Hello,

We make automation equipment for small workshops and technical schools, and sell it through dealers who set it up on the customer's bench. They keep asking for a six-axis collaborative robot arm with a small electric two-finger gripper, to hand over parts beside people. We expect to sell 3,000 a year.

It should carry 5 kg, gripper included, at 850 mm from the base's axis, with the load's centre up to 60 mm from the tool face. Each joint should reach 180°/s and make a full turn either way, except where the arm meets itself or the bench. It must return to a point within ±0.1 mm. With its gripper it must stay under 21 kg. The gripper's first job is parts 48 mm wide, up to 0.2 kg; it should open by at least 5 mm in all.

The arm works indoors in dust and splashes (IP54), without a fence, to ISO 10218-1 and ISO/TS 15066, so it must notice a contact and stop. When the power fails it must hold its load, and the tool may sink by 30 mm at most. It must be possible to move a joint without power. A dealer should be able to change a whole joint with hand tools.

Our benches have four M8 threads on a 132 mm circle, with two 8 mm dowels on the same circle, midway between threads. The foot must stay within 170 mm. Our control box gives 48 V DC and talks over RS-485; plan for 200 W on average. Tools fit ISO 9409-1-50-4-M6 and need 24 V at 0.6 A.

We have turning, milling, sheet-metal work, welding and an assembly hall, and suppliers for forgings, castings, extrusions, plastics, rubber, springs, sintered parts, gears, electronics, heat treatment and coating.

Kind regards

**Design reasoning**

**1. What 5 kg at 850 mm asks of each joint**

The shoulder with the arm level is the worst case. The load takes 5 × 9.81 × 0.85 = 42 Nm. Estimated masses add 15 Nm for the elbow joint (3.7 kg at 0.425 m), 2 Nm for the upper tube, and 39 Nm for forearm and wrists (5 kg at 0.8 m). The sum is 98 Nm.

At the first wrist, the load's centre can lie √(94.65² + 142.3²) = 171 mm from the axis. That is 8.4 Nm, and about 1.4 Nm more for the last wrist. So there are two classes of joint: about 100 Nm and about 10 Nm.

**2. Six closed joints in two sizes**

Motors in the base, with belts to the wrists, would lighten the arm. But 9.8 Nm on a 35 mm pulley radius pulls 280 N through shoulder and elbow, just where the wires must pass, and no dealer could change one joint alone. So each joint holds its own motor, gear, brake, sensors and drive board.

One size for all fails. Three large joints as wrists add about 7.5 kg near 0.85 m, or 63 Nm at the shoulder. A third size for the elbow, which needs only about 46 Nm, would save mass but add tools and spares. The elbow therefore shares the large joint, 116 mm across; the wrists are 75 mm across.

The links are 425 and 392.25 mm long. Forearm and upper arm lie side by side, 121.35 mm apart, which leaves 121.35 − 43 − 37.5 = 41 mm between the tubes.

**3. A hollow drive without backlash**

A planetary gear with 3 arcminutes of play would move the tool by 0.74 mm at 850 mm. A strain wave gear avoids that and leaves a hole through its middle. Its crossed roller bearing also carries the next link.

- Large: size 25, 100 Nm rated, 150 Nm peak. With 70% left after gear and seals, the motor gives 100 / 101 / 0.7 = 1.4 Nm. At 0.127 Nm/A that is 11.1 A.
- Wrist: size 14, 11 Nm rated, 28 Nm peak.
- At 180°/s, or 30 rpm, the motors run at 30 × 101 = 3,030 rpm.

The frameless rotor is bonded to a hollow steel shaft on two bearings. A still thinner aluminium tube runs back from the output through that shaft. It carries the wires, and at its end the magnet ring that tells the output angle. An optical disc tells the motor's angle.

**4. A brake that leaves room for the board**

A friction brake with a ring-shaped coil would need the space of plate and board. Instead, a spring lifts a pin into the way of a four-pointed star on the motor shaft, and a small solenoid holds it down at 2 W.

The star is clamped by a wave spring, so it slips under shock: 2 × 0.16 × 400 N × 14.7 mm = 1.9 Nm, or about 190 Nm at the output. A wrist slips at about 26 Nm. Both hold the loads of point 1.

The price is play. A joint can turn by up to 90° / 101 = 0.89° before it is caught.

**5. Housings with a sloping seam**

A housing is a barrel with a side port of the same diameter. Milled from solid, a large one needs a 4.8 kg block, more than the whole joint weighs. At 9,000 a year of each size, die casting in A380 suits it: three slides form gear room, lid room and port, with at least 1° of draft, and only seats, end faces and holes are machined.

A level seam above the port would bury the board; one at the board would cut the port. So the large seam slopes by 23°, from 60 mm on the port's side, just over the port, to 11 mm opposite. Tools then reach in from the low side. Lids are moulded polypropylene.

**6. Screws in a 5 mm gap**

A whole joint must come off with hand tools, yet the screws sit between two faces only 5 mm apart (4 mm at a wrist). They are started first; the output flange passes over their heads through keyholes and is twisted by 11° or 14°. An open spanner tightens them.

Ten M4 at 3.0 Nm give about 3,750 N each, so friction holds 10 × 3,750 × 0.15 × 0.0515 = 290 Nm, above the brake's slip. Eight M3 at 1.3 Nm hold 83 Nm. A PTFE ring and a rubber ring cover the gap.

**7. Two tubes, two ways to join them**

The upper tube is 86 mm across with 3.3 mm walls. At 150 Nm its thinnest section, over the flange registers, sees 17 MPa, low for a single load even in softened metal beside a weld; the weld's fatigue life has yet to be worked out. Its flanges are welded on as blanks and turned afterwards, so welding distortion is cut away.

The forearm tube, 75 mm across, meets a die-cast elbow, whose pores would spoil a weld. It is bonded over 20 mm spigots, with a cross screw at each end.

**8. Base, tool end and gripper**

The base is turned from bar, 149 mm across and 20 mm high, to the bench's pattern. The tool flange has the standard face and an M8 socket, fed with 24 V by its own board.

The gripper's 60 N, with friction of 0.2 on two faces, holds 24 N against the part's 2 N. A finger is weakest in its foot, 14 × 5 mm in section, where it leaves the jaw: 60 × 22.5 / 58 = 23 MPa.

**9. Wires that twist**

Supply and bus run inside, through each joint's axle. A harness that crosses a joint is tied on both sides of it, which keeps the twist out of the plugs. Wires get thinner toward the tool, with a fuse before each step: 10, 5, 3 and 1 A. The gripper's lead stays below the last wrist and turns with the tool.

**Making**

- Die-cast, machined, powder-coated: housings, elbow counterpart.
- Turned or milled 6061-T6: base, flanges, tubes, axles, gear covers, gripper adapter, mounting plates, fingers. Base, tubes, tool flange, adapter and fingers are anodised.
- Steel: shafts turned and ground, stars stamped and hardened, pins headed and ground, brake springs coiled.
- Bronze collars and acetal bushes are turned.
- Moulded: lids, wire bridges, rubber rings. Gaskets are die-cut foam; slide rings are cut from PTFE tube. Circuit boards have six layers in the joints and four at the tool.
- Bought: motors, gears, bearings, seals, solenoids, encoder parts, wave springs, screws, the lids' rubber plugs, gripper actuator, connectors.

**Assembly and service**

1. Bond the stator into the housing. Fit shaft, gear cover, gear, seal, front bearing and output flange from the gear side.
2. From the lid side fit brake, plate, optical disc, board and magnet ring.
3. Join the modules from the base out; fit alignment screws and gap rings. Base and tool flange have no lid, so their wires are plugged before they are closed.
4. Thread, plug and tie the other wires; close the lids and snap in their rubber plugs.
5. Fit the gripper and calibrate.

With the lid off, the board and the brake's release button are within reach; the star lies under the plate. The magnet ring comes off by one set screw to free the board.

**Check against the brief**

- 5 kg at 850 mm: not shown. With the arm held still and the load's centre at 850 mm, the shoulder takes 98 of 100 Nm, too close for estimated masses. With the tool face there and the centre 60 mm beyond it, the shoulder takes about 101 Nm; there, and while speeding up, it draws on its 150 Nm peak. How long it can do so is to be tested. First the parts must be weighed, and the gear's mean torque and the motor's heat worked out over a working cycle; if these are too high, the shoulder needs a larger gear and motor.
- Load centre at 60 mm: met, 9.8 of 11 Nm.
- 180°/s: to be tested under load.
- Full turns: met by layout; the bench limits the shoulder, and the elbow is free for about 160° each way. Life of the twisting wires: to be tested.
- ±0.1 mm: to be tested. The optical chip's 0.75 mm gap and line rate must be checked against its data sheet.
- Under 21 kg: met, 18.75 kg by estimate.
- Gripper: met, 6 mm of opening from 48 mm, against 5 mm asked. Its friction grip can't lift 5 kg; such loads need another tool.
- IP54: to be tested. The gripper's actuator isn't specified for it yet, and must be.
- ISO 10218-1, ISO/TS 15066 and contact: to be tested. Contact is read from motor current, so gear friction hides light touches. At 180°/s the tool runs at 3.14 × 0.85 = 2.7 m/s, too fast for any stop after the touch. Beside people the control therefore holds every point of the arm to 0.25 m/s, or 14°/s for a single joint with the arm stretched out and the fingertips 1.02 m from the base's axis; full speed is only for when nobody can reach it. By the model of ISO/TS 15066, half the arm and its load, 14.4 kg, then meet a chest of 40 kg and 25 N/mm like a single mass of 10.6 kg, with 0.25 × √(10.6 × 25,000) = 129 N against 280 N allowed. Pressure under edges and clamping are to be tested. ISO 10218-1 wants this speed limit and the stop to work in two channels (PL d, category 3); those circuits aren't in the model yet. No blow to the head is allowed, so the dealer sets the arm's limits clear of heads.
- Holding the load without power: met at the joints, whose brakes slip at about 190 and 26 Nm against 101 and 10 Nm. A plain rack and pinion could let the part go, so the gripper's actuator is a self-locking one. The part needs 2 / (2 × 0.2) = 5 N of its 60 N; how much stays without power is to be tested.
- Sinking under 30 mm: not met. The play gives 28 mm at most, with the fingertips at 850 mm and four joints' play added at their longest levers, but after that fall the shoulder's brake can slip by another 0.89° × 98 / (190 − 98) = 0.95°, or 14 mm. Even without supply, the drive boards must short the motor windings until the stars are caught, so that the arm sinks slowly, but at full speed they must brake no harder than the gears' peak torque. A fixed resistor can't do both: set to 150 Nm at 180°/s, it would let the arm's 98 Nm run up to 180 × 98 / 150 = 118°/s. The circuit, and the shorted motor's torque at each speed, have yet to be worked out, and then tested.
- Moving without power: met. The release button is under the lid; otherwise a hard push slips the brake, at the shoulder about 190 / 0.8 = 240 N on the wrist, not counting the arm's own weight. Someone pinned has no time for either, so each lid has an 18 mm hole over the button, closed by a rubber plug against splashes. A helper holds the arm, pulls the plug out by its tab and presses the button, at most 9.5 mm down, another 3 mm in with a finger. As the plug has to come out first, no knock on the lid drops the arm.
- Joint change with hand tools: met by layout, with open spanners of 7 and 5.5 mm for the screws in the gaps, hexagon keys for the rest, and plugs on the wires.
- Bench pattern and foot: met, with all six holes on the 132 mm circle, and 150 of 170 mm over the cable gland.
- 48 V and RS-485: met by layout, with a pair of wires for each in the base cable. 200 W on average: to be tested. The controller's limit of 7 A lets 336 W through, so it must be lowered to 200 / 48 = 4.2 A.
- Tool face: met, four M6 on a 50 mm circle, a 31.5 mm recess and a 6 mm dowel hole. 24 V at 0.6 A: to be tested.

**Next**

The short circuit isn't in the model that follows, and it holds up the release. So do the shoulder's sums and the two safety channels.

design.py (build123d, millimetres) builds the pieces and their assembly, and ends with product, the parts list, where each made piece names the folder of its shop programs. Its other words: bodies: what moves as one, the first standing still; joins: how the copies of a body hold; joints: a tree, each at 0 in the pose drawn; stops: copies that meet at the end of a range; couples: gears, screws, belts and cables; springs: their two ends; order: each copy with the way it comes from, and how far; show: about six seconds of the product at work; stands: false if it is held, hung or bolted down; mounted: what a wall, door or bench holds; part_of: the larger machine; yearly: how many are made in a year; spec: the ratings, loads, sizes and flows of such a product; drives: what moves each axis; tools: tool points with their payload; harnesses: wires and cables with their ends, holds and runs, cut to length. Part 1 of 3:

FILE: design.py
"""Six-axis collaborative arm, 5 kg at 850 mm, with an electric two-finger gripper.

The arm is a chain of six joint modules in two sizes. A module's pieces are drawn in the module's frame:
the origin where the joint's axis meets the side port's axis, +z toward the lid, +x out of the port.
"""
import math
from functools import cache

from build123d import *


# ---------------------------------------------------------------- links and pose
SHOULDER_HEIGHT, UPPER_ARM, FOREARM, TOOL_REACH = 89.2, 425, 392.25, 82.3
SHOULDER_OFFSET, WRIST_OFFSET, WRIST_STEP = 135.85, 109.15, 94.65
ELBOW_OFFSET = SHOULDER_OFFSET + WRIST_STEP - WRIST_OFFSET
BASE_TURN, WAIST, LEAN, BEND, TOOL_TURN = -45, -45, 7.5, 56, 15
WRIST_PITCH = 90 + LEAN - BEND  # keeps the tool plumb

# ---------------------------------------------------------------- threads and fits
PITCH = {2.5: 0.45, 3: 0.5, 4: 0.7, 6: 1, 8: 1.25, 12: 1.5}
CLEARANCE = {2.5: 2.7, 3: 3.4, 4: 4.5, 6: 6.6}
CAP_HEAD = {2.5: (4.5, 2), 3: (5.5, 2.5), 4: (7, 3), 6: (10, 5), 8: (13, 6)}  # ISO 4762: head, key
POINT = 0.3  # a 118 degree drill's point, in diameters
LEAD_IN, PILOT_PLAY, SPIGOT_PLAY, BOND_GAP = 0.5, 0.025, 0.05, 0.04  # all on the radius
JOURNAL_PRESS, SEAT_PLAY, GEAR_PLAY = 0.006, 0.012, 0.008  # k5 on the shaft, G6 in the bearing seats, H6 on the gear: the wave generator runs within 0.02
CAM_PRESS = 0.017  # p6 in the wave generator's H6 bore, which holds it against the gear's thrust
AXLE_PRESS, BUSH_PRESS, BUSH_PLAY, BUSH_T, BUSH_FLANGE = 0.02, 0.08, 0.12, 1, 0.8  # the cable axle's two ends; pressing closes the bush's play to 0.04
RELIEF_W, RELIEF_DEPTH, DRIVE_FLAT = 1.1, 0.2, 0.7  # on the input shaft

# ---------------------------------------------------------------- common to both modules
CORNER, FADE = 1.5, 0.5  # blend between barrel and port: radius in the crease, and its growth toward the cheeks
STOCK, DRAFT, BORE_DRAFT, CAST_FILLET = 0.4, 1.5, 1, 1
GASKET_T, GASKET_GAP, GASKET_W = 2, 1.3, 2.3  # closed-cell foam, squeezed by 35%
LIP_H, LIP_PLAY = 3, 0.2  # the lip on the housing's rim: the gasket is stretched round it, and the lid centres on it
LID_WALL, LID_TAPER, BEAD_W, BEAD_H, RECESS_W = 2, 3.5, 1.2, 3.5, 6.6
RELEASE_R = 9  # the lid's hole over the brake's release button, wide enough for a finger
SPIGOT_L, ALIGN_DEPTH, ALIGN_NOTCH, SPOT_D, SPOT_DEPTH = 6, 3.5, 3.3, 6, 0.5
SLIDE_RING_T, SLIDE_RING_SLIT, FLAT_RING_T, FLAT_RING_PROUD = 1, 1.2, 1.5, 0.3
RING_STRETCH, RING_SQUEEZE, RING_LIP, RING_GAP, RING_LEAN = 0.3, 0.2, 0.6, 0.6, 0.75  # the flat ring's lip
SEAL_PRESS, SEAL_LIP_PRESS, SEAL_STEP, INPUT_SEAL_W, INPUT_LIP_PRESS = 0.15, 0.4, 1, 4, 0.2
COVER_SUNK = 0.2  # the gear cover lies below the gear's seat, so that the gear bears on the housing alone
PIN_D, PIN_L, PIN_TRAVEL, PIN_HOLLOW, PIN_SUNK, PIN_VENT, PIN_BOSS_D, PIN_BOSS_H = 9, 9, 3, 5, 2, 2, 14, 6.8
SPRING_D, SPRING_WIRE, SPRING_FREE, SPRING_FITTED, SPRING_COILS = 4.5, 0.3, 13, 7, 8  # 0.4 N with the pin up, 0.8 N with it down
STAR_LIFT, STAR_T, SHIM_T = 7.7, 1.52, 0.5
STAR_POINTS, STAR_TIP_W, STAR_FLANK = 4, 2.5, 30  # few points, so that the pin rises between two at full speed; a flank's span in degrees
STAR_WAVES, PRELOAD_FREE, PRELOAD_FITTED, DRAWN_IN = 3, 2.5, 1, 0.2  # the star's and the front bearing's springs
MAGNET_H, MAGNET_SCREW, MAGNET_SCREW_L, MAGNET_SCREW_ANGLE = 5, 2.5, 3, 165
OPTICAL_H, OPTICAL_GAP = 1, 0.75  # the motor encoder's chip, and its gap to the disc
POST_H, PLATE_T, PLATE_BOSS_H, LAND_H, PAD_T, BOARD_T, LEADS_OUT = 12, 3, 3, 0.8, 1.5, 1.6, 2  # the transistors, 1 high, squeeze the pad by 20%
POST_PILOT, POST_TURNED, BOARD_DOWEL, BOARD_DOWEL_L, DOWEL_PRESS, SLOT_IN, NOSE_PLAY = 1.2, 2, 2.5, 8, 0.01, 1.3, 0.25
BRIDGE_T, BRIDGE_WALL, BRIDGE_PLAY, BRIDGE_SCREW_L, TIE_POST_H, TIE_MOUNT, TIE_MOUNT_H = 3, 1.6, 0.15, 25, 5, 10, 3
SOLENOID_D, SOLENOID_L, SOLENOID_NOSE, SOLENOID_PITCH = 12, 16, 8, 1
PIN_STEM, NOSE_L, STUD_L = PIN_D - 0.06, POST_H + PLATE_T + PIN_SUNK - PIN_L - PIN_TRAVEL, 4
GEAR_RATIO = 101  # sold as 100: the flexspline's 200 teeth are held, and the circular spline's 202 are the output


class Large:
    """Base, shoulder and elbow: gear size 25."""
    name = "Large"
    r, port, rim, gap, wall = 58, 67, 3.5, 5, 3
    out = SHOULDER_OFFSET - port
    seam, slope, crown, crown_slope, lid_edge = 35.5, 23, 61, 10, 11
    lid_r, release_r, standoffs = 50, 26, {45: 30, 315: 30, 135: 18, 225: 18}  # angle: length
    bolt, bolt_l, bolt_r, bolt_steps, thread_l = 4, 12, 51.5, 12, 9
    hex_af, hex_h, washer_d, washer_t, align_l = 7, 2.8, 8, 0.8, 16
    keyhole, twist, spigot_r, spigot_bore, rib_w, port_floor = 8.6, 11, 46.5, 43.5, 8, 26
    gear_r, seat_z, shoulder_t, ring_h, brim_t = 55, -22, 6.5, 18, 3
    spline_r, spline_z, spline_h, cup_r, race_r = 42.5, -55, 13, 30.7, 42
    gear_bolt_r, gear_bolts, gear_bolt_l, out_bolt_r, out_bolts, out_bolt_l, out_grip = 51, 12, 25, 38.5, 16, 16, 8
    hub_r, seal_w, input_seal_r, cover_r, cover_t = 45, 7, 21, 46.5, 1.5
    cam_r, cam_lift, cam_w = 24, 0.3, 9
    stator_r, rotor_r, rotor_seat, stack_z, stack_h, turns_h, front_turns_h = 42.5, 24.5, 15, -15, 20, 6, 4.5
    can_r, room_r, back_z, back_t = 45.5, 53.2, 16, 4
    bearing, journal, inner_ring, bearing_r, bearing_w, lip_t = "6805", 12.5, 14.4, 18.5, 7, 1.5
    shaft_r, shaft_bore, axle_r, axle_bore = 14, 9.5, 9, 7
    clip_t, groove_r, groove_w, shim_r = 1.2, 11.95, 1.3, 17.5  # DIN 471 and DIN 988
    star_newtons, preload_newtons = 400, 50  # with MoS2 paste, friction 0.16, the brake slips at 190 Nm on the output
    wave_turns, wave_strip, wave_free, wave_fitted, preload_waves, preload_strip = 5, 0.4, 5, 3, 4, 0.38
    pin_at, leads_at, way_at, stage_angle = (26, 120), (38, 255), (47, 0), 290  # radius and angle
    post_r, post_angles, post_d, post_pilot, post_screw, post_screw_l = 41, (90, 210, 330), 8.6, 7, 3, 16
    dowel_r, dowel_angles, bundle_r = 46, (165, 345), 2.2
    plate_r, board_r, disc_r, magnet_r, land = 53.3, 51, 16, 14, (22, 36, 22)  # land: from, to, width
    slot, leads_w, way_w, star_root, motor_socket_r = (13, 6.5), 9, 13, 17.5, 42.5
    sockets = {"axle power": (22, -10, 90), "port power": (29, 19, 0), "axle bus": (21, 6, 90), "port bus": (41, 13, 0), "brake": (-28, 13, 60), "wrist power": (13, 18, 0)}  # x, y, angle
    arch, motor_leads, brake_leads = 56, ("AWG16", 11.1, 2.6, 58, (33, 48)), 20  # leads: size, amps, pitch, length, radius and level of their bow
    gear_size, rated, peak, motor = 25, 100, 150, "48 V 450 W, 0.127 Nm/A"
    grams = {"stator": 620, "rotor": 175, "flexspline": 150, "wave generator": 130, "circular spline": 240, "crossed roller outer ring": 420, "crossed roller inner ring": 320}


class Small:
    """The three wrists: gear size 14."""
    name = "Small"
    r, port, rim, gap, wall = 37.5, 45.5, 3, 4, 2.5
    out = WRIST_STEP - port
    seam, slope, crown, crown_slope, lid_edge = 24.5, 22, 55, 0, 7
    lid_r, release_r, standoffs = 29.5, 16.5, {60: 25, 180: 25, 300: 25}  # the release hole lies inward of the button, clear of the lid's round edge
    bolt, bolt_l, bolt_r, bolt_steps, thread_l = 3, 10, 32, 10, 7.5
    hex_af, hex_h, washer_d, washer_t, align_l = 5.5, 2, 6, 0.5, 12
    keyhole, twist, spigot_r, spigot_bore, rib_w, port_floor = 6.8, 14, 28, 25.5, 6.5, 17
    gear_r, seat_z, shoulder_t, ring_h, brim_t = 35, -15.5, 5.5, 14.5, 2.5
    spline_r, spline_z, spline_h, cup_r, race_r = 25, -39, 8, 17, 25
    gear_bolt_r, gear_bolts, gear_bolt_l, out_bolt_r, out_bolts, out_bolt_l, out_grip = 32, 8, 20, 22, 8, 12, 6.5
    hub_r, seal_w, input_seal_r, cover_r, cover_t = 27.5, 5, 14, 29, 1.2
    cam_r, cam_lift, cam_w = 13.5, 0.17, 6
    stator_r, rotor_r, rotor_seat, stack_z, stack_h, turns_h, front_turns_h = 25, 14.5, 10, -11, 12, 4, 2.5
    can_r, room_r, back_z, back_t = 27.8, 33, 9.5, 3.5
    bearing, journal, inner_ring, bearing_r, bearing_w, lip_t = "6803", 8.5, 9.95, 13, 5, 1.5
    shaft_r, shaft_bore, axle_r, axle_bore = 9.5, 6.75, 6.3, 5
    clip_t, groove_r, groove_w, shim_r = 1, 8.1, 1.1, 12  # DIN 471 and DIN 988
    star_newtons, preload_newtons = 80, 30  # with MoS2 paste, friction 0.16, the brake slips at 26 Nm on the output
    wave_turns, wave_strip, wave_free, wave_fitted, preload_waves, preload_strip = 2, 0.25, 3.4, 2, 3, 0.3
    pin_at, leads_at, way_at, stage_angle = (20.5, 140), (21, 280), (28.5, 0), 238
    post_r, post_angles, post_d, post_pilot, post_screw, post_screw_l = 23.5, (80, 200, 320), 7.1, 5.5, 2.5, 12
    dowel_r, dowel_angles, bundle_r = 29, (164, 322), 1.7
    plate_r, board_r, disc_r, magnet_r, land = 33, 33, 12, 9.5, (16, 24.5, 13)
    slot, leads_w, way_w, star_root, motor_socket_r = (9.5, 5), 7, 9, 13.5, 28.2
    sockets = {"axle power": (8, 15, 150), "port power": (23.5, 13, 120), "axle bus": (17, 4.5, 90), "port bus": (26, -12, 0), "brake": (-6.5, 25.5, 15)}
    arch, motor_leads, brake_leads = 49, ("AWG22", 2, 1.6, 60, (23, 49)), 18
    gear_size, rated, peak, motor = 14, 11, 28, "48 V 90 W, 0.09 Nm/A"
    grams = {"stator": 140, "rotor": 32, "flexspline": 42, "wave generator": 24, "circular spline": 56, "crossed roller outer ring": 160, "crossed roller inner ring": 95}


for s in (Large, Small):  # levels along a module's axis, from the output face to the magnet ring
    s.face_z = -s.out
    s.rim_z = s.face_z + s.rim
    s.mouth_z = s.rim_z + s.gap
    s.hub_z = s.spline_z + 3
    s.front_bearing_z = s.spline_z - 0.5 - s.bearing_w
    s.preload_z = s.front_bearing_z - PRELOAD_FITTED
    s.cam_z = s.spline_z + 1.5
    s.ring_z = s.seat_z - s.ring_h
    s.shoulder_z = s.seat_z + s.shoulder_t
    s.stack_top = s.stack_z + s.stack_h
    s.rear_bearing_z = s.back_z - s.lip_t - s.bearing_w
    s.star_z = s.back_z + STAR_LIFT
    s.collar_z, s.clip_z = s.star_z - s.wave_fitted, s.star_z + STAR_T + SHIM_T
    s.plate_z = s.back_z + POST_H
    s.deck_z = s.plate_z + PLATE_T
    s.board_z = s.deck_z + PLATE_BOSS_H
    s.disc_z, s.shaft_top = s.board_z - 5.5, s.board_z - OPTICAL_H - OPTICAL_GAP
    s.magnet_z = s.board_z + BOARD_T + BUSH_FLANGE + 0.3
    s.axle_top = s.magnet_z + MAGNET_H
    s.bridge_z = s.axle_top + 1 + BRIDGE_T
    s.pin_z, s.post_z = s.back_z - PIN_SUNK, s.plate_z + POST_PILOT
    s.seal_r, s.track_r = s.gear_r + SEAL_STEP, s.rotor_seat + 1
    s.disc_seat, s.magnet_seat, s.axle_seat = s.journal - 0.5, s.axle_r - 0.3, s.axle_r + 0.2
    s.bearing_seat = s.bearing_r + SEAT_PLAY
    s.reliefs = (s.front_bearing_z + s.bearing_w - RELIEF_W, s.rear_bearing_z)
    s.star_tip = s.pin_at[0] - PIN_D / 2 + 2
    s.rib_angles = [k * 360 / s.bolt_steps for k in range(s.bolt_steps)]
    s.bolt_angles = [a for a in s.rib_angles if a % 180]
    s.gear_angles = [(k + 0.5) * 360 / s.gear_bolts for k in range(s.gear_bolts)]
    s.out_angles = [(k + 0.5) * 360 / s.out_bolts for k in range(s.out_bolts)]

# ---------------------------------------------------------------- base, tubes, elbow
BASE_R, BASE_RIM, BASE_CONE, BASE_FLOOR, BASE_H = 74.5, 8, 14, 3, SHOULDER_HEIGHT - Large.out
FOOT_R, FOOT_HOLE, FOOT_SEAT, FOOT_POCKET, BASE_DOWEL, TABLE_BOLT_L = 66, 8.5, 9, 15, 8, 20
FOOT_ANGLES, DOWEL_ANGLES = (45, 135, 225, 315), (90, 270)
GLAND_Z, GLAND_FACE, GLAND_NOTCH, GLAND_CORNER, GLAND_AF, BASE_CABLE_D = 10, 57, 28, 5, 17, 7.5
UPPER_R, FLANGE_L, FLANGE_FILLET, FORE_R, ELBOW_NECK, NECK_R = 43, 24, 4, 37.5, 68, 38.5
UPPER_TUBE_L = UPPER_ARM - 2 * (Large.port + FLANGE_L)
UPPER_BORE, WELD_STEP, WELD_STOCK, FORE_BORE, FORE_SOCKET, PLUG_L, ELBOW_WALL = 39.7, 4, 1, 34.9, 35.3, 20, 2
ELBOW_DROP = ELBOW_OFFSET - Large.out
FORE_TUBE_L = FOREARM - ELBOW_NECK - Small.port - Small.rim - Small.gap
WELD_R, PLUG_R, PLUG_BORE = (UPPER_R + UPPER_BORE) / 2, FORE_SOCKET - 0.05, 30.5
LOCK_BACK, NECK_SCREW_BACK = 5, 3
# The elbow's sections between its two round ends: (x, z) on the inside and on the outside of the bend, and half the width.
# The last two are 3 and 2 slimmer a side than round, so that two straight cores leave no thick place
ELBOW_ROWS = [((58, -6), (-51, -29), 55.5), ((58.5, -11), (-32, -57), 50), ((60.5, -13.3), (-2, -78), 42), ((64, -14), (33, -88.5), 38.3)]

# ---------------------------------------------------------------- tool flange: ISO 9409-1-50-4-M6
TOOL_H = TOOL_REACH - Small.out
TOOL_BOSS_R, TOOL_BOSS_H, TOOL_RECESS_R, TOOL_RECESS_H, TOOL_BOLT_R, TOOL_DOWEL = 31.5, 6.5, 15.75, 6.2, 25, 6
TOOL_ANGLES, TOOL_THREAD_L, DOWEL_DEPTH = (45, 135, 225, 315), 8, 6.5
TOOL_FLOOR, TOOL_WELL_R, TOOL_WELL_Z, TOOL_BOARD_R, TOOL_BOARD_FLAT, TOOL_POST_R = 15, 20, 9.5, 27, 20, 23.5
TOOL_POST_ANGLES, TOOL_POST_THREAD, TOOL_RELIEF, TOOL_RELIEF_W, TOOL_RELIEF_ARC = (90, 270), 5.5, 1.5, 10.5, 69  # the board lies on two pads
TOOL_LINE_Z, LINE_W, LINE_DEPTH = TOOL_H - 7.2, 0.5, 0.3  # the fine line round the flange
TOOL_RELIEF_R = Small.spigot_r - 0.25 - TOOL_RELIEF_W / 2
SOCKET_Z, SOCKET_FACE, SOCKET_FLAT, SOCKET_PITCH, SOCKET_L, SOCKET_NUT = 20, 36, 14, 0.5, 10, 2.5
PLUG_REACH, PLUG_EXIT = 18, 11
TOOL_SOCKETS = {"power": (-16.5, -5, 180), "bus": (-8.2, -1.2, 180), "socket": (-5, -11.9, 90)}  # on the board: x, y, angle
TOOL_TIE, BASE_TIE = Pos(-1, 15, TOOL_FLOOR + BOARD_T), Pos(28, -12, BASE_FLOOR) * Rot(0, 0, 60)  # tie mounts, x along the wires
TOOL_PINS = {"AI2": "white", "AI3": "brown", "DI1": "green", "DI0": "yellow", "+24V": "grey", "DO1": "pink", "DO0": "blue", "GND": "red"}

# ---------------------------------------------------------------- gripper, below the tool face
ADAPTER_T, ADAPTER_PILOT, ADAPTER_GROOVE, ADAPTER_GRIP, ADAPTER_FLAT, GRIPPER_SCREW_Y, GRIPPER_SCREW_Z = 10, 3, 2, 3.5, 29.5, 9, -2
GRIPPER_W, GRIPPER_L, GRIPPER_H, GUIDE_H, GRIPPER_SOCKET = 23, 42, 48, 6.5, (6.5, -16)
GRIPPER_WINDOWS = (-4.5, -13)  # the lamp and the force trimmer, in the end cover
JAW_W, JAW_NECK, JAW_H, JAW_FLANGE, JAW_FROM, JAW_TO, JAW_SCREWS, JAW_STROKE = 8.5, 4.5, 9, 2.5, 1, 22, (9, 17), 3
RACK_L = 5
FINGER_W, FINGER_H, FINGER_T, FINGER_FOOT, FINGER_FROM, FINGER_FILLET = 14, 25, 6, 5, 5, 2.5
BLOCK, BLOCK_EDGE, BLOCK_SHIFT, BLOCK_BITE = 48, 1, 10, 12
ADAPTER_SLOT = GRIPPER_W + 0.1
GRIPPER_Z = ADAPTER_GROOVE - ADAPTER_T
JAW_Z = GRIPPER_Z - GRIPPER_H
FINGER_Z = JAW_Z - JAW_H
BLOCK_Z = FINGER_Z - FINGER_H + BLOCK_BITE

UP, DOWN = (Align.CENTER, Align.CENTER, Align.MIN), (Align.CENTER, Align.CENTER, Align.MAX)


# ================================================================ sketches and features that many pieces use
def tan(angle):
    return math.tan(math.radians(angle))


def polar(r, angle, z=0):
    return (r * math.cos(math.radians(angle)), r * math.sin(math.radians(angle)), z)


def around(r, angles, z=0):
    """Places on a circle, each with its x pointing outward."""
    return [Rot(0, 0, a) * Pos(r, 0, z) for a in angles]


def sloped(z, angle):
    """A plane through the axis at z that rises toward the port."""
    return Plane(Pos(0, 0, z) * Rot(0, -angle, 0))


def chamfered(points):
    """An outline of (r, z) corners; a third number chamfers that corner."""
    out = []
    for k, p in enumerate(points):
        if len(p) == 2:
            out.append(p)
            continue
        for q in (points[k - 1], points[(k + 1) % len(points)]):
            f = p[2] / math.dist(p[:2], q[:2])
            out.append((p[0] + f * (q[0] - p[0]), p[1] + f * (q[1] - p[1])))
    return out


def half_section(points, rounds=(), radius=CAST_FILLET):
    """The sketch of a turned shape; the corners listed in rounds get the radius."""
    with BuildSketch(Plane.XZ) as sketch:
        with BuildLine():
            Polyline(*chamfered(points), close=True)
        make_face()
        if rounds:
            fillet([v for v in sketch.vertices() if any(math.dist((v.X, v.Y), p) < 1e-6 for p in rounds)], radius)
    return sketch.sketch


def ring(inner, outer, height, z=0):
    with BuildPart() as part:
        with BuildSketch(Plane.XY.offset(z)):
            Circle(outer)
            Circle(inner, mode=Mode.SUBTRACT)
        extrude(amount=height)
    return part.part


def notch(r, angle, width, z=0):
    """The sketch of a slot that is round at radius r and open to the outside."""
    with BuildSketch(Plane(Pos(0, 0, z) * Rot(0, 0, angle))) as sketch:
        with Locations((r + 15, 0)):
            SlotCenterToCenter(30, width)
    return sketch.sketch


def drill_depth(d, thread):
    return thread + 3 * PITCH[d]


def blind_thread(d, thread):
    """What drill and tap take out, downward from the origin."""
    core, deep = (d - PITCH[d]) / 2, drill_depth(d, thread)
    with BuildPart() as part:
        revolve(half_section([(0, 0), (d / 2, 0), (d / 2, -thread), (core, -thread), (core, -deep), (0, -deep - 2 * core * POINT)]), Axis.Z)
    return part.part


def ribbed_core(s, depth):
    """The room behind a connection face at z = 0: a drafted bore with one rib for each step of the screw circle, also for the two without a screw."""
    with BuildPart() as part:
        for z in (STOCK + 1, -depth):
            lean = -z * tan(DRAFT)
            with BuildSketch(Plane.XY.offset(z)) as sketch:
                Circle(s.r - s.wall - lean)
                with Locations(around(s.spigot_r - STOCK + s.rib_w / 2 + 10, s.rib_angles)):
                    SlotCenterToCenter(20, s.rib_w + 2 * lean, mode=Mode.SUBTRACT)
                fillet([v for v in sketch.vertices() if math.hypot(v.X, v.Y) > s.r - s.wall - lean - 0.01], CAST_FILLET)
        loft(ruled=True)
    return part.part


def alignment_place(s):
    """The alignment screw's seat, in the frame of a connection face."""
    return Pos(s.r - SPOT_DEPTH, 0, -ALIGN_DEPTH) * Rot(0, 90, 0)


def connection_cuts(s):
    """What is machined into the threaded side of a connection: pilot bore, screw threads, alignment thread."""
    with BuildPart() as part:
        revolve(half_section([(0, 0), (s.spigot_r + LEAD_IN, 0), (s.spigot_r, -LEAD_IN), (s.spigot_r, -SPIGOT_L - 1), (0, -SPIGOT_L - 1)]), Axis.Z)
        with Locations(around(s.bolt_r, s.bolt_angles)):
            add(blind_thread(s.bolt, s.thread_l))
        with Locations(alignment_place(s)):
            Cylinder(1.5, s.r - s.spigot_r + 1, align=DOWN)
            Cylinder(SPOT_D / 2, 3, align=UP)
    return part.part


def keyholes(s, z):
    """The sketch of the keyholes: the head passes the round end, and a twist brings the shank to the slot's end."""
    with BuildSketch(Plane.XY.offset(z)) as sketch:
        for a in s.bolt_angles:
            SlotArc(Edge.make_circle(s.bolt_r, start_angle=a, end_angle=a + s.twist), CLEARANCE[s.bolt])
        with Locations(around(s.bolt_r, [a + s.twist for a in s.bolt_angles])):
            Circle(s.keyhole / 2)
    return sketch.sketch


def alignment_notch(s, z):
    """The sketch of the notch that the alignment screw enters, on the end of a spigot at z."""
    with BuildSketch(Plane.XY.offset(z)) as sketch:
        with Locations((s.spigot_r - 4, 0)):
            Rectangle(10, ALIGN_NOTCH)
    return sketch.sketch


ON_PORT = Rot(0, 90, 0) * Rot(0, 0, 180)  # z out of the port, x toward the lid


def port_face(s):
    return Pos(s.port, 0, 0) * ON_PORT


# ================================================================ housings
@cache
def housing_skin(s):
    """Barrel and port of one diameter. Their blend is tight in the crease and fades into a flat cheek on each side."""
    r, port, low, high = s.r, s.port + STOCK, s.mouth_z - STOCK, 1.5 * s.r
    cheek, w, faces = CORNER + FADE * r, math.sqrt(0.5), []

    def blend(h, y, up):
        c = CORNER + FADE * (r - h)
        return [(h, y, up * (h + c)), (h, y, up * h), (h + c, y, up * h)]

    def barrel_arc(z, way):
        return Edge.make_three_point_arc((0, r, z), (way * r, 0, z), (0, -r, z))

    def port_arc(up):
        return Edge.make_three_point_arc((port, r, 0), (port, 0, up * r), (port, -r, 0))

    def beyond(face, plane):
        return max(face.split(plane, Keep.ALL), key=lambda f: f.center(CenterOf.MASS).dot(plane.z_dir))

    for y in (r, -r):
        faces += [Face.make_bezier_surface([blend(0, y, up), blend(r, y, up), blend(r, 0, up)], [[1, w, 1], [w, w * w, w], [1, w, 1]]) for up in (1, -1)]
        faces.append(Face(Wire([*(Edge.make_bezier(*blend(0, y, up), weights=[1, w, 1]) for up in (1, -1)), Edge.make_line((0, y, cheek), (0, y, -cheek))])))
    for up, end in ((1, high), (-1, low)):
        faces.append(beyond(Face.extrude(barrel_arc(end, 1), (0, 0, -end)), Plane((0, 0, up * cheek), z_dir=(FADE - 1, 0, up))))
        faces.append(beyond(Face.extrude(port_arc(up), (-port, 0, 0)), Plane((cheek, 0, 0), z_dir=(1, 0, up * (FADE - 1)))))
        faces.append(Face(Wire([barrel_arc(end, 1), barrel_arc(end, -1)])))
    faces += [Face(Wire([port_arc(1), port_arc(-1)])), Face.extrude(barrel_arc(low, -1), (0, 0, high - low))]
    with BuildPart() as part:
        add(Solid(Shell(faces)).fix())
        split(bisect_by=sloped(s.seam, s.slope), keep=Keep.BOTTOM)
        add(over_seam(s))
    return part.part


def over_seam(s):
    """What rises through the seam: the rim's lip, the motor can and the posts."""
    with BuildPart() as part:
        add(lid_cone(s, -LID_WALL - LIP_PLAY))
        split(bisect_by=sloped(s.seam + LIP_H, s.slope), keep=Keep.BOTTOM)
        split(bisect_by=sloped(s.seam - 1, s.slope))
        Cylinder(s.can_r + 2, s.post_z + STOCK + 1, align=UP)
    return part.part


def housing_bores(s):
    """Radius, start, end and lead-in of the machined seats: shaft seal, gear, gear cover, stator, rear bearing, and the way for the shaft."""
    seal_z, cover_z, lip_z = s.mouth_z + LEAD_IN + s.seal_w, s.seat_z + s.cover_t, s.back_z - s.lip_t
    return [(s.seal_r, s.mouth_z, seal_z, 0.3), (s.gear_r, seal_z, s.seat_z, 0), (s.cover_r, s.seat_z, cover_z, 0), (s.stator_r, cover_z, s.stack_top, LEAD_IN),
            (s.bearing_seat, s.rear_bearing_z, lip_z, LEAD_IN), (s.bearing_r - 1.5, lip_z, s.back_z, 0)]


def lead_slot(s, z, play=0):
    """The slot in the motor can that passes a large motor's plug, or a wrist motor's bare contacts, from the level z up."""
    with BuildPart() as part:
        with BuildSketch(Plane(Rot(0, 0, s.leads_at[1]) * Pos(s.leads_at[0] - SLOT_IN, 0, s.back_z) * Rot(180, 0, 90))):
            RectangleRounded(*(size - 2 * play for size in s.slot), 1)
        extrude(amount=s.back_z - z, taper=-2 * DRAFT)
    return part.part


@cache
def gear_core(s):
    """The cast room for gear, motor and rear bearing, with the slot for the motor's leads."""
    seal, gear, cover, stator, bearing, lip = [[(r - STOCK, a - STOCK), (r - STOCK - (b - a) * tan(BORE_DRAFT), b - STOCK)] for r, a, b, _ in housing_bores(s)]
    floor, boss = s.back_z - s.back_t, s.bearing_r + 2.5
    moat = [(s.stator_r - 1.5, floor), (boss + 0.3, floor)]
    with BuildPart() as part:
        revolve(half_section([(0, seal[0][1]), *seal, *gear, *cover, *stator, (s.stator_r - 1.2, stator[1][1]), *moat, (boss, bearing[0][1]), *bearing,
                              lip[0], (lip[0][0] - 0.2, s.back_z), (0, s.back_z)], moat), Axis.Z)
        add(lead_slot(s, floor - 1.5))
    return part.part


@cache
def lid_core(s):
    """The cast room round and behind the motor can, with the plate's posts and the brake pin's cored boss standing in it."""
    top = s.r + 8
    moat = [(s.can_r + (s.back_z - s.shoulder_z) * tan(DRAFT), s.shoulder_z), (s.room_r, s.shoulder_z)]
    with BuildPart() as part:
        revolve(half_section([(0, s.back_z), (s.can_r, s.back_z), *moat, (s.room_r + (top - s.shoulder_z) * tan(BORE_DRAFT), top), (0, top)], moat, 0.6), Axis.Z)
        with Locations(around(s.post_r, s.post_angles, s.back_z)):
            Cone(s.post_d / 2, s.post_d / 2 - 0.4, POST_H + POST_PILOT + STOCK, align=UP, mode=Mode.SUBTRACT)
        with Locations(polar(*s.pin_at, s.back_z)):
            Cone(PIN_BOSS_D / 2, PIN_BOSS_D / 2 - 0.3, PIN_BOSS_H + STOCK, align=UP, mode=Mode.SUBTRACT)
        with Locations(polar(*s.pin_at, s.pin_z + STOCK)):
            Cone(PIN_D / 2 - 2 * STOCK, PIN_D / 2 - 0.3, PIN_L + 1, align=UP)
    return part.part


@cache
def port_core(s):
    """The cast room of the port. The gear's barrel closes its lower part; above that it is open for the wires."""
    with BuildPart() as part:
        add(port_face(s) * ribbed_core(s, s.port - s.port_floor))
        with BuildPart(mode=Mode.SUBTRACT):
            Cylinder(s.r, 2 * s.r, rotation=(0, 0, 180))
            split(bisect_by=sloped(s.shoulder_z + 1.5 + s.r * tan(2 * DRAFT), -2 * DRAFT), keep=Keep.BOTTOM)
        add(lid_core(s), mode=Mode.SUBTRACT)
    return max(part.solids(), key=lambda solid: solid.volume)


def housing(s):
    with BuildPart() as part:
        add(housing_skin(s))
        for core in (port_core(s), lid_core(s), gear_core(s)):
            add(core, mode=Mode.SUBTRACT)
        split(bisect_by=Plane.XY.offset(s.mouth_z))
        split(bisect_by=Plane.YZ.offset(s.port), keep=Keep.BOTTOM)
        for r, start, end, lead in housing_bores(s):
            mouth = [(r + lead, start), (r, start + lead)] if lead else [(r, start)]
            revolve(half_section([(0, start), *mouth, (r, end), (0, end)]), Axis.Z, mode=Mode.SUBTRACT)
        with Locations((0, 0, s.rear_bearing_z)):
            Cylinder(s.bearing_r + 4, 1, align=DOWN, mode=Mode.SUBTRACT)
        with Locations([p * Rot(180, 0, 0) for p in around(s.gear_bolt_r, s.gear_angles, s.seat_z)]):
            add(blind_thread(s.bolt, gear_thread(s)), mode=Mode.SUBTRACT)
        with Locations(around(s.post_r, s.post_angles, s.post_z)):
            Cylinder(s.post_d / 2, 1, align=UP, mode=Mode.SUBTRACT)
            add(ring(s.post_pilot / 2 - PILOT_PLAY, s.post_d / 2, POST_TURNED, -POST_TURNED), mode=Mode.SUBTRACT)
            add(blind_thread(s.post_screw, post_thread(s)), mode=Mode.SUBTRACT)
        with Locations(polar(*s.pin_at, s.back_z + PIN_BOSS_H)):
            Cylinder(PIN_BOSS_D / 2, 1, align=UP, mode=Mode.SUBTRACT)
        with Locations(polar(*s.pin_at, s.pin_z)):
            Cylinder(PIN_D / 2, PIN_L, align=UP, mode=Mode.SUBTRACT)
            Cylinder(PIN_VENT / 2, s.back_t, align=DOWN, mode=Mode.SUBTRACT)
        add(port_face(s) * connection_cuts(s), mode=Mode.SUBTRACT)
    return part.part


def post_thread(s):
    tip = min(s.board_z + BOARD_T - s.post_screw_l, s.bridge_z - BRIDGE_SCREW_L)
    return math.ceil(s.post_z - tip + 1)


def gear_thread(s):
    return s.shoulder_t + 2 * PITCH[s.bolt]


def make_large_housing():
    return housing(Large)


def make_small_housing():
    return housing(Small)


# ================================================================ lids and seals
def lid_rim(s, lift=0):
    return sloped(s.seam + GASKET_GAP / math.cos(math.radians(s.slope)) + lift, s.slope)


def lid_cone(s, proud):
    """The lid's tapered side, set off toward the port so that it meets the housing evenly on the sloping seam."""
    foot, height = s.r + proud + s.seam * tan(LID_TAPER), s.crown + 20
    with BuildPart() as part:
        with Locations((s.r * tan(LID_TAPER) * tan(s.slope), 0, 0)):
            Cone(foot, foot - height * tan(LID_TAPER), height, align=UP)
    return part.part


def lid_dome(s, inset):
    with BuildPart() as part:
        add(lid_cone(s, -inset))
        split(bisect_by=sloped(s.crown, s.crown_slope).offset(-inset), keep=Keep.BOTTOM)
        fillet(part.faces().sort_by(Axis.Z)[-1].edges(), s.lid_edge - inset)
    return part.part


@cache
def lid_outside(s):
    with BuildPart() as part:
        add(lid_dome(s, 0))
        with BuildPart():
            add(lid_cone(s, BEAD_W))
            split(bisect_by=lid_rim(s, BEAD_H), keep=Keep.BOTTOM)
        if s is Small:  # a fine rib under each screw, and a raised field for the type label
            with BuildPart():
                with Locations(around(s.r, s.standoffs)):
                    Box(10, 2, s.crown - s.lid_edge, align=UP)
                with Locations(around(s.r, [148])):
                    Box(10, 17, 37, align=UP)
                add(lid_cone(s, 0.5), mode=Mode.INTERSECT)
        for angle, length in s.standoffs.items():
            extrude(notch(s.lid_r, angle, RECESS_W, s.deck_z + length + LID_WALL), 12, taper=-3, mode=Mode.SUBTRACT)
    return part.part


@cache
def lid_room(s):
    with BuildPart() as part:
        add(lid_cone(s, -LID_WALL))
        split(bisect_by=sloped(s.seam + LIP_H + LIP_PLAY, s.slope), keep=Keep.BOTTOM)  # the seat for the housing's lip
        add(lid_dome(s, LID_WALL))
        for angle, length in s.standoffs.items():
            extrude(notch(s.lid_r, angle, RECESS_W + 3, s.deck_z + length), 12, taper=-3, mode=Mode.SUBTRACT)
            with Locations(polar(s.lid_r, angle, s.deck_z + length)):
                Cylinder(CLEARANCE[3] / 2, LID_WALL, align=UP)
    return part.part


def release_place(s):
    """The middle of the release hole, on the lid's outer face."""
    return sloped(s.crown, s.crown_slope).location * Pos(polar(s.release_r, s.pin_at[1]))


def make_release_plug():
    """Snap-in rubber plug with a pull tab, drawn as fitted; the lid's outer face is at z = 0."""
    r, low = RELEASE_R, -LID_WALL
    with BuildPart() as part:
        revolve(half_section([(0, 1.2), (r + 1.5, 1.2, 0.4), (r + 1.5, 0), (r, 0), (r, low), (r + 0.7, low), (r - 0.5, low - 1.4),
                              (r - 2, low - 1.4), (r - 2, -0.6), (0, -0.6)]), Axis.Z)
        with Locations((0, 0, 1)):
            Box(12, 2.5, 5, align=UP)
    return part.part


def lid(s):
    with BuildPart() as part:
        add(lid_outside(s))
        add(lid_room(s), mode=Mode.SUBTRACT)
        split(bisect_by=lid_rim(s))
        with Locations(release_place(s)):
            Cylinder(RELEASE_R, 3 * LID_WALL, mode=Mode.SUBTRACT)
    return part.part


def make_large_lid():
    return lid(Large)


def make_small_lid():
    return lid(Small)


def lid_gasket(s):
    stretch = 1 / math.cos(math.radians(s.slope))
    with BuildPart() as part:
        with BuildSketch():
            Ellipse(s.r * stretch, s.r)
            Ellipse((s.r - GASKET_W) * stretch, s.r - GASKET_W, mode=Mode.SUBTRACT)
        extrude(amount=GASKET_T)
    return part.part


def make_large_lid_gasket():
    return lid_gasket(Large)


def make_small_lid_gasket():
    return lid_gasket(Small)


def slide_ring_r(s):
    return s.r + FLAT_RING_PROUD - FLAT_RING_T


def slide_ring(s):
    """Slit, so that it opens over the housing."""
    with BuildPart() as part:
        add(ring(slide_ring_r(s) - SLIDE_RING_T, slide_ring_r(s), s.gap - 0.3))
        with Locations((slide_ring_r(s), 0, 0)):
            Box(4 * SLIDE_RING_T, SLIDE_RING_SLIT, s.gap, align=UP, mode=Mode.SUBTRACT)
    return part.part


def flat_ring(s):
    """As moulded: it is stretched on the slide ring. The band stays clear of the far side of the screw gap; only its thin, greased lip bends against it."""
    bore, band, tip = slide_ring_r(s) - RING_STRETCH, s.gap - RING_GAP, s.gap + RING_SQUEEZE
    with BuildPart() as part:
        revolve(half_section([(bore, 0), (bore + FLAT_RING_T, 0), (bore + FLAT_RING_T, band), (bore + RING_LIP, band),
                              (bore + RING_LEAN + 0.25, tip - 0.15), (bore + RING_LEAN, tip), (bore, band)]), Axis.Z)
    return part.part


def make_large_slide_ring():
    return slide_ring(Large)


def make_small_slide_ring():
    return slide_ring(Small)


def make_large_flat_ring():
    return flat_ring(Large)


def make_small_flat_ring():
    return flat_ring(Small)


# ================================================================ output side
def spigot_outline(s, z, stock=0):
    """From the end of the pilot spigot out to the rim, whose face is at z."""
    r = s.spigot_r - SPIGOT_PLAY + stock
    return [(r, z - SPIGOT_L, LEAD_IN), (r, z - stock), (s.r + stock, z - stock, 0.3)]


def output_flange_outline(s):
    return [(s.spigot_bore, s.face_z - SPIGOT_L), *spigot_outline(s, s.face_z), (s.r, s.rim_z, 0.3), (s.hub_r, s.rim_z), (s.hub_r, s.hub_z, LEAD_IN),
            (s.spline_r, s.hub_z, LEAD_IN), (s.spline_r, s.spline_z), (s.bearing_seat, s.spline_z, LEAD_IN), (s.bearing_seat, s.preload_z),
            (s.axle_seat, s.preload_z), (s.axle_seat, s.face_z, 0.3), (s.spigot_bore, s.face_z)]


def counterbore_d(d):
    return CAP_HEAD[d][0] + 0.5


def output_flange(s):
    with BuildPart() as part:
        revolve(half_section(output_flange_outline(s)), Axis.Z)
        extrude(keyholes(s, s.face_z), s.rim, dir=(0, 0, 1), mode=Mode.SUBTRACT)
        extrude(alignment_notch(s, s.face_z - SPIGOT_L), SPIGOT_L - 1, mode=Mode.SUBTRACT)
        with Locations(around(s.out_bolt_r, s.out_angles, s.spline_z - s.out_grip)):
            Cylinder(CLEARANCE[s.bolt] / 2, s.out_grip, align=UP, mode=Mode.SUBTRACT)
            Cylinder(counterbore_d(s.bolt) / 2, 6, align=DOWN, mode=Mode.SUBTRACT)
    return part.part


def make_large_output_flange():
    return output_flange(Large)


def make_small_output_flange():
    return output_flange(Small)


def cable_axle_outline(s):
    seat, head, foot, seat_end = s.axle_seat + AXLE_PRESS, s.axle_seat + 1.3, s.face_z - 1.5, s.preload_z
    return [(s.axle_bore, foot, 1), (head, foot, 0.3), (head, s.face_z), (seat, s.face_z), (seat, seat_end - 0.6), (s.axle_r, seat_end),
            (s.axle_r, s.magnet_z), (s.magnet_seat - PILOT_PLAY, s.magnet_z), (s.magnet_seat - PILOT_PLAY, s.axle_top, 0.3), (s.axle_bore, s.axle_top, 0.4)]


def cable_axle(s):
    with BuildPart() as part:
        revolve(half_section(cable_axle_outline(s)), Axis.Z)
    return part.part


def make_large_cable_axle():
    return cable_axle(Large)


def make_small_cable_axle():
    return cable_axle(Small)


def axle_bush_outline(s):
    """Pressed into the drive board, whose top is at z = 0; it keeps the cable axle's free end true to the sensor."""
    bore, r, foot = s.axle_r + BUSH_PLAY, s.axle_r + BUSH_T + BUSH_PRESS, -BOARD_T - 0.6
    return [(bore, foot, 0.3), (r, foot, 0.3), (r, 0), (r + 1, 0), (r + 1, BUSH_FLANGE), (bore, BUSH_FLANGE)]


def axle_bush(s):
    with BuildPart() as part:
        revolve(half_section(axle_bush_outline(s)), Axis.Z)
    return part.part


def make_large_axle_bush():
    return axle_bush(Large)


def make_small_axle_bush():
    return axle_bush(Small)


def make_shaft_seal(s):
    """Narrow rubber-cased lip seal, open toward the grease; lip and case are drawn at their free sizes."""
    a, b, w = s.hub_r - SEAL_LIP_PRESS, s.seal_r + SEAL_PRESS, s.seal_w
    with BuildPart() as part:
        revolve(half_section([(a + 1.2, 0), (b, 0), (b, w, 0.4), (b - 1.5, w), (b - 1.5, 1.5), (a + 2.6, 1.5), (a + 2.2, w - 0.6), (a + 0.6, w - 0.6), (a, w - 1.4), (a, w - 2)]), Axis.Z)
    return part.part


def gear_cover_outline(s):
    """The wall between the greased gear and the motor. It lies above the flexspline's brim and carries the input seal."""
    r, bore, hub, top, foot = s.cover_r - PILOT_PLAY, s.track_r + 0.6, s.input_seal_r + 1.5, s.seat_z + s.cover_t, s.seat_z - INPUT_SEAL_W - LEAD_IN
    web = s.seat_z + COVER_SUNK
    return [(s.input_seal_r, foot, LEAD_IN), (hub, foot, 0.3), (hub, web), (r, web), (r, top, 0.3), (bore, top, 0.3), (bore, s.seat_z), (s.input_seal_r, s.seat_z)]


def gear_cover(s):
    with BuildPart() as part:
        revolve(half_section(gear_cover_outline(s)), Axis.Z)
    return part.part


def make_large_gear_cover():
    return gear_cover(Large)


def make_small_gear_cover():
    return gear_cover(Small)


def make_input_seal(s):
    """Light springless lip seal with its back at z = 0, open toward the grease; lip and case are drawn at their free sizes."""
    a, b, w = s.track_r - INPUT_LIP_PRESS, s.input_seal_r + SEAL_PRESS, INPUT_SEAL_W
    with BuildPart() as part:
        revolve(half_section([(a + 1.2, 0), (b, 0, 0.4), (b, -w), (b - 1, -w), (b - 1, -1), (a + 1.5, -1), (a + 0.45, 0.5 - w), (a, 0.7 - w)]), Axis.Z)
    return part.part


# ================================================================ strain wave gear unit: teeth and rolling elements
def make_flexspline(s):
    """The hat: toothed cup, diaphragm and the brim that is clamped to the housing."""
    r, brim = s.gear_r - GEAR_PLAY, s.race_r + 3
    with BuildPart() as part:
        revolve(half_section([(s.cup_r, s.cam_z - 0.5), (s.cup_r + 0.7, s.cam_z - 0.5), (s.cup_r + 0.7, s.cam_z + s.cam_w), (s.cup_r + 0.4, s.cam_z + s.cam_w + 1),
                              (s.cup_r + 0.4, s.seat_z - 1.4), (brim, s.seat_z - 1.4), (brim, s.seat_z - s.brim_t), (r, s.seat_z - s.brim_t), (r, s.seat_z, LEAD_IN),
                              (brim, s.seat_z), (brim, s.seat_z - 1), (s.cup_r, s.seat_z - 1)]), Axis.Z)
        with Locations(around(s.gear_bolt_r, s.gear_angles, s.seat_z)):
            Hole(CLEARANCE[s.bolt] / 2)
    return part.part


def raceway(s, r, way):
    """The V groove of the crossed rollers at radius r, from below to above."""
    middle = (s.ring_z + s.seat_z - s.brim_t) / 2
    return [(r, middle - 3), (r + 3 * way, middle), (r, middle + 3)]


def make_roller_outer_ring(s):
    r, bore, top = s.gear_r - GEAR_PLAY, s.race_r + 0.05, s.seat_z - s.brim_t
    with BuildPart() as part:
        revolve(half_section([(bore, s.ring_z), *raceway(s, bore, 1), (bore, top), (r, top), (r, s.ring_z, 0.3)]), Axis.Z)
        with Locations(around(s.gear_bolt_r, s.gear_angles, top)):
            Hole(CLEARANCE[s.bolt] / 2)
    return part.part


def make_roller_inner_ring(s):  # its crossed rollers are drawn as one band
    low, top, bore = s.spline_z + s.spline_h, s.seat_z - s.brim_t, s.cup_r + 2
    with BuildPart() as part:
        revolve(half_section([(bore, low), (s.race_r, low), *raceway(s, s.race_r, 1), (s.race_r, top), (bore, top, 1)]), Axis.Z)
    return part.part


def make_circular_spline(s):
    r, bore, top = s.spline_r - GEAR_PLAY, s.cup_r + 0.8, s.spline_z + s.spline_h
    with BuildPart() as part:
        revolve(half_section([(bore, s.spline_z), (r, s.spline_z, LEAD_IN), (r, top), (bore, top)]), Axis.Z)
        with Locations(around(s.out_bolt_r, s.out_angles, top)):
            Hole(s.bolt / 2)
    return part.part


def drive_flat(s, play=0):
    """The sketch of what is milled off the wave generator's seat."""
    with BuildSketch(Plane.XY.offset(s.cam_z + s.cam_w)) as sketch:
        with Locations((s.shaft_r - DRIVE_FLAT + play, 0)):
            Rectangle(2 * DRIVE_FLAT, s.shaft_r, align=(Align.MIN, Align.CENTER))
    return sketch.sketch


def make_wave_generator(s):
    """Oval plug and flexible bearing. The oval is ground on an arbor of the shaft's size, so it is true once pressed on."""
    with BuildPart() as part:
        add(ring(s.shaft_r, s.cup_r - 0.05, s.cam_w, s.cam_z))
        extrude(drive_flat(s, SEAT_PLAY), -s.cam_w)
        with BuildSketch(Plane.XY.offset(s.cam_z), Plane.XY.offset(s.cam_z + s.cam_w - 1)):
            Circle(s.cup_r - 1.2)
            Ellipse(s.cam_r + s.cam_lift, s.cam_r - s.cam_lift, mode=Mode.SUBTRACT)
        extrude(amount=1, mode=Mode.SUBTRACT)
    return part.part


# ================================================================ motor and input shaft
def input_shaft_outline(s, stock=0):
    """stock: what is left for grinding on the journals, the wave generator's seat and the seal's track."""
    front, cam_top, rear = s.front_bearing_z + s.bearing_w, s.cam_z + s.cam_w, s.rear_bearing_z + s.bearing_w
    journal, plug, rotor, brake, disc = s.journal + JOURNAL_PRESS + stock, s.shaft_r + CAM_PRESS + stock, s.rotor_seat - BOND_GAP, s.journal - PILOT_PLAY, s.disc_seat - PILOT_PLAY
    return [(s.shaft_bore, s.front_bearing_z, 0.3), (journal, s.front_bearing_z, LEAD_IN + stock), (journal, front), (plug, front, 0.3 + stock), (plug, cam_top),
            (s.track_r + stock, cam_top, 0.7 + stock), (s.track_r + stock, s.stack_z), (rotor, s.stack_z), (rotor, s.stack_top), (s.shaft_r, s.stack_top + 1),
            (s.shaft_r, s.rear_bearing_z), (journal, s.rear_bearing_z), (journal, rear), (brake, rear + 0.2),
            (brake, s.disc_z, 0.3), (disc, s.disc_z), (disc, s.shaft_top, 0.3), (s.shaft_bore, s.shaft_top, 0.3)]


def input_shaft(s):
    with BuildPart() as part:
        revolve(half_section(input_shaft_outline(s)), Axis.Z)
        add(ring(s.groove_r, s.shaft_r, s.groove_w, s.clip_z + s.clip_t - s.groove_w), mode=Mode.SUBTRACT)
        for z in s.reliefs:
            add(ring(s.journal - RELIEF_DEPTH, s.shaft_r, RELIEF_W, z), mode=Mode.SUBTRACT)
        extrude(drive_flat(s), -s.cam_w - 2, mode=Mode.SUBTRACT)
    return part.part


def make_large_input_shaft():
    return input_shaft(Large)


def make_small_input_shaft():
    return input_shaft(Small)


def make_stator(s):
    """Laminated stack with potted end turns. The leads leave by a nose, which clocks the stator in the housing's slot and is sealed into it."""
    bore, r, inner, outer = s.rotor_r + 0.5, s.stator_r - BOND_GAP, s.rotor_r + 2, s.stator_r - 2
    low, high = s.stack_z - s.front_turns_h, s.stack_top + s.turns_h
    ends = [(inner, low), (outer, low), (outer, high), (inner, high)]
    with BuildPart() as part:
        revolve(half_section([(bore, s.stack_z), (inner, s.stack_z), *ends[:2], (outer, s.stack_z), (r, s.stack_z), (r, s.stack_top, LEAD_IN),
                              (outer, s.stack_top), *ends[2:], (inner, s.stack_top), (bore, s.stack_top)], ends, 1.5), Axis.Z)
        add(lead_slot(s, high - 1.5, NOSE_PLAY))
    return part.part


def make_rotor(s):
    """Steel yoke ring with ten magnets."""
    with BuildPart() as part:
        with BuildSketch(Plane.XY.offset(s.stack_z)):
            Circle(s.rotor_r)
            Circle(s.rotor_seat, mode=Mode.SUBTRACT)
            with PolarLocations(s.rotor_r, 10):
                Rectangle(4, 1.5, mode=Mode.SUBTRACT)
        extrude(amount=s.stack_h)
    return part.part


def ball_track(s, play=0):
    """The face between a ball bearing's rings, from below to above."""
    r, middle = s.inner_ring + play, s.bearing_w / 2
    return [(r, 0), (r, middle - 0.8), (r + 0.8, middle), (r, middle + 0.8), (r, s.bearing_w)]


def make_bearing_inner_ring(s):  # its balls are drawn as one band, without cage and seals
    with BuildPart() as part:
        revolve(half_section([(s.journal, 0), *ball_track(s), (s.journal, s.bearing_w)]), Axis.Z)
    return part.part


def make_bearing_outer_ring(s):
    with BuildPart() as part:
        revolve(half_section([(s.bearing_r, 0), *ball_track(s, 0.05), (s.bearing_r, s.bearing_w)]), Axis.Z)
    return part.part

def wave_ring(inner, outer, waves, strip, gap):
    """A wave spring washer, a little higher than its gap."""
    rise = (gap + DRAWN_IN - strip) / 2
    rims = [Edge.make_spline([polar(r, a, rise * (1 - math.cos(math.radians(waves * a)))) for a in range(0, 360, 15)], periodic=True) for r in (inner, outer)]
    with BuildPart() as part:
        extrude(Face.make_surface_from_curves(*rims), strip, dir=(0, 0, 1))
    return part.part


def make_preload_washer(s):
    """Under the front bearing, which floats in its seat."""
    return wave_ring(s.bearing_r - 2, s.bearing_r - 0.2, s.preload_waves, s.preload_strip, PRELOAD_FITTED)


# ================================================================ brake
def brake_collar_outline(s):
    low, bore, flange = s.back_z - s.lip_t, s.journal + 0.05, s.journal + 3.5
    return [(bore, low, 0.3), (s.shaft_r + 0.3, low), (s.shaft_r + 0.3, s.collar_z - 2), (flange, s.collar_z - 2, 0.3), (flange, s.collar_z), (bore, s.collar_z)]


def brake_collar(s):
    with BuildPart() as part:
        revolve(half_section(brake_collar_outline(s)), Axis.Z)
    return part.part


def make_large_brake_collar():
    return brake_collar(Large)


def make_small_brake_collar():
    return brake_collar(Small)


def star_arcs(s):
    """The hollows between the star's points: a tip's corner, start, middle and end of the round root, and the next tip's corner. The first lies on +x."""
    step = 360 / STAR_POINTS
    tip, root = step / 2 - math.degrees(STAR_TIP_W / 2 / s.star_tip), step / 2 - STAR_FLANK
    hollow = ((s.star_tip, -tip), (s.star_root, -root), (s.star_root, 0), (s.star_root, root), (s.star_tip, tip))
    return [[polar(r, k * step + angle)[:2] for r, angle in hollow] for k in range(STAR_POINTS)]


def star_bore(s):
    return s.journal + 0.1


def brake_star(s):
    arcs = star_arcs(s)
    with BuildPart() as part:
        with BuildSketch():
            with BuildLine():
                for before, arc in zip(arcs[-1:] + arcs, arcs):
                    Line(before[-1], arc[0])
                    root = ThreePointArc(*arc[1:-1])
                    TangentArc(root @ 0, arc[0], tangent=-(root % 0))
                    TangentArc(root @ 1, arc[-1], tangent=root % 1)
            make_face()
            Circle(star_bore(s), mode=Mode.SUBTRACT)
        extrude(amount=STAR_T)
    return part.part


def make_large_brake_star():
    return brake_star(Large)


def make_small_brake_star():
    return brake_star(Small)


def make_wave_spring(s):  # presses the star on the shim; only one of its nested turns is drawn
    return wave_ring(s.journal + 0.2, s.journal + 3, STAR_WAVES, s.wave_strip, s.wave_fitted)


def make_shim(s):
    return ring(s.journal, s.shim_r, SHIM_T)


def make_snap_ring(s):
    with BuildPart() as part:
        with BuildSketch():
            Circle(s.journal + 2.2)
            with Locations((s.journal + 2, 2.5), (s.journal + 2, -2.5)):
                Circle(1.8)
                Circle(0.8, mode=Mode.SUBTRACT)
            Circle(s.groove_r, mode=Mode.SUBTRACT)
            with Locations((s.journal, 0)):
                Rectangle(10, 1.6, mode=Mode.SUBTRACT)
        extrude(amount=s.clip_t)
    return part.part


def brake_pin_outline():
    """A plunger, hollow for its spring. Raised, it keeps 6 of its length in the boss, and the star strikes it 1.7 above that."""
    return [(0, SPRING_FITTED), (PIN_HOLLOW / 2, SPRING_FITTED), (PIN_HOLLOW / 2, 0), (PIN_STEM / 2, 0, 0.3), (PIN_STEM / 2, PIN_L, 0.3), (0, PIN_L)]


def make_brake_pin():
    with BuildPart() as part:
        revolve(half_section(brake_pin_outline()), Axis.Z)
    return part.part


def make_brake_spring():
    return ring(SPRING_D / 2 - SPRING_WIRE, SPRING_D / 2, SPRING_FITTED)


def make_solenoid():
    """Tubular push solenoid; its shoulder is at z = 0, and its threaded nose is the pin's upper stop."""
    with BuildPart() as part:
        revolve(half_section([(1.3, -NOSE_L), (SOLENOID_NOSE / 2, -NOSE_L, 0.5), (SOLENOID_NOSE / 2, 0), (SOLENOID_D / 2, 0), (SOLENOID_D / 2, SOLENOID_L, 0.5), (1.3, SOLENOID_L)]), Axis.Z)
    return part.part


def make_plunger():
    """The solenoid's rod, pulled in, with the release button on top."""
    low = -NOSE_L - PIN_TRAVEL
    with BuildPart() as part:
        revolve(half_section([(0, low), (1.25, low), (1.25, SOLENOID_L + 0.3), (2.5, SOLENOID_L + 0.3), (2.5, SOLENOID_L + 2, 0.4), (0, SOLENOID_L + 2)]), Axis.Z)
    return part.part


# ================================================================ plate, encoders, board
def land_sketch(s, z):
    """The land under the power transistors."""
    start, end, width = s.land
    with BuildSketch(Plane(Rot(0, 0, s.stage_angle) * Pos((start + end) / 2, 0, z))) as sketch:
        RectangleRounded(end - start, width, 2)
    return sketch.sketch


def plate_notches(s):
    """Radius, angle and width of the ways for the link wires and the motor's leads; the second keeps the leads outside the star."""
    return [(*s.way_at, s.way_w), (s.leads_at[0] + LEADS_OUT, s.leads_at[1], s.leads_w)]


def mounting_plate(s):
    with BuildPart() as part:
        with BuildSketch():
            Circle(s.plate_r)
            Circle(s.disc_r + 1, mode=Mode.SUBTRACT)
        extrude(amount=PLATE_T)
        extrude(land_sketch(s, PLATE_T), LAND_H)
        with Locations(around(s.post_r, s.post_angles, PLATE_T)):
            Cylinder(s.post_screw, PLATE_BOSS_H, align=UP)
            Hole(CLEARANCE[s.post_screw] / 2)
        with Locations(around(s.post_r, s.post_angles)):
            Cylinder(s.post_pilot / 2, POST_PILOT, align=UP, mode=Mode.SUBTRACT)
        with Locations(around(s.dowel_r, s.dowel_angles)):
            Hole(BOARD_DOWEL / 2 - DOWEL_PRESS)
        for way in plate_notches(s):
            extrude(notch(*way), PLATE_T, mode=Mode.SUBTRACT)
        with Locations(around(s.lid_r, s.standoffs)):
            Hole(1.5)
        with Locations(polar(*s.pin_at)):
            Hole(SOLENOID_NOSE / 2)
    return part.part


def make_large_mounting_plate():
    return mounting_plate(Large)


def make_small_mounting_plate():
    return mounting_plate(Small)


def make_thermal_pad(s):
    with BuildPart() as part:
        extrude(land_sketch(s, 0), PAD_T)
    return part.part


def make_encoder_disc(s):
    with BuildPart() as part:
        revolve(half_section([(s.disc_seat, s.disc_z, 0.2), (s.disc_seat + 2, s.disc_z), (s.disc_seat + 2, s.shaft_top - 1), (s.disc_r, s.shaft_top - 1),
                              (s.disc_r, s.shaft_top), (s.disc_seat, s.shaft_top)]), Axis.Z)
    return part.part


def magnet_screw_place(s):
    """Where the set screw's tip bears on the cable axle; its key comes in over the seam's low side."""
    return Rot(0, 0, MAGNET_SCREW_ANGLE) * Pos(s.magnet_seat - PILOT_PLAY, 0, s.magnet_z + MAGNET_H / 2) * Rot(0, 90, 0)


def make_magnet_ring(s):
    """Its hub has a set screw, so that the board under it can be changed; 0.05 Nm holds it and spares the axle's wall."""
    with BuildPart() as part:
        add(ring(s.magnet_seat, s.magnet_r, MAGNET_H, s.magnet_z))
        with Locations(magnet_screw_place(s)):
            Cylinder(MAGNET_SCREW / 2, s.magnet_r, mode=Mode.SUBTRACT)
    return part.part
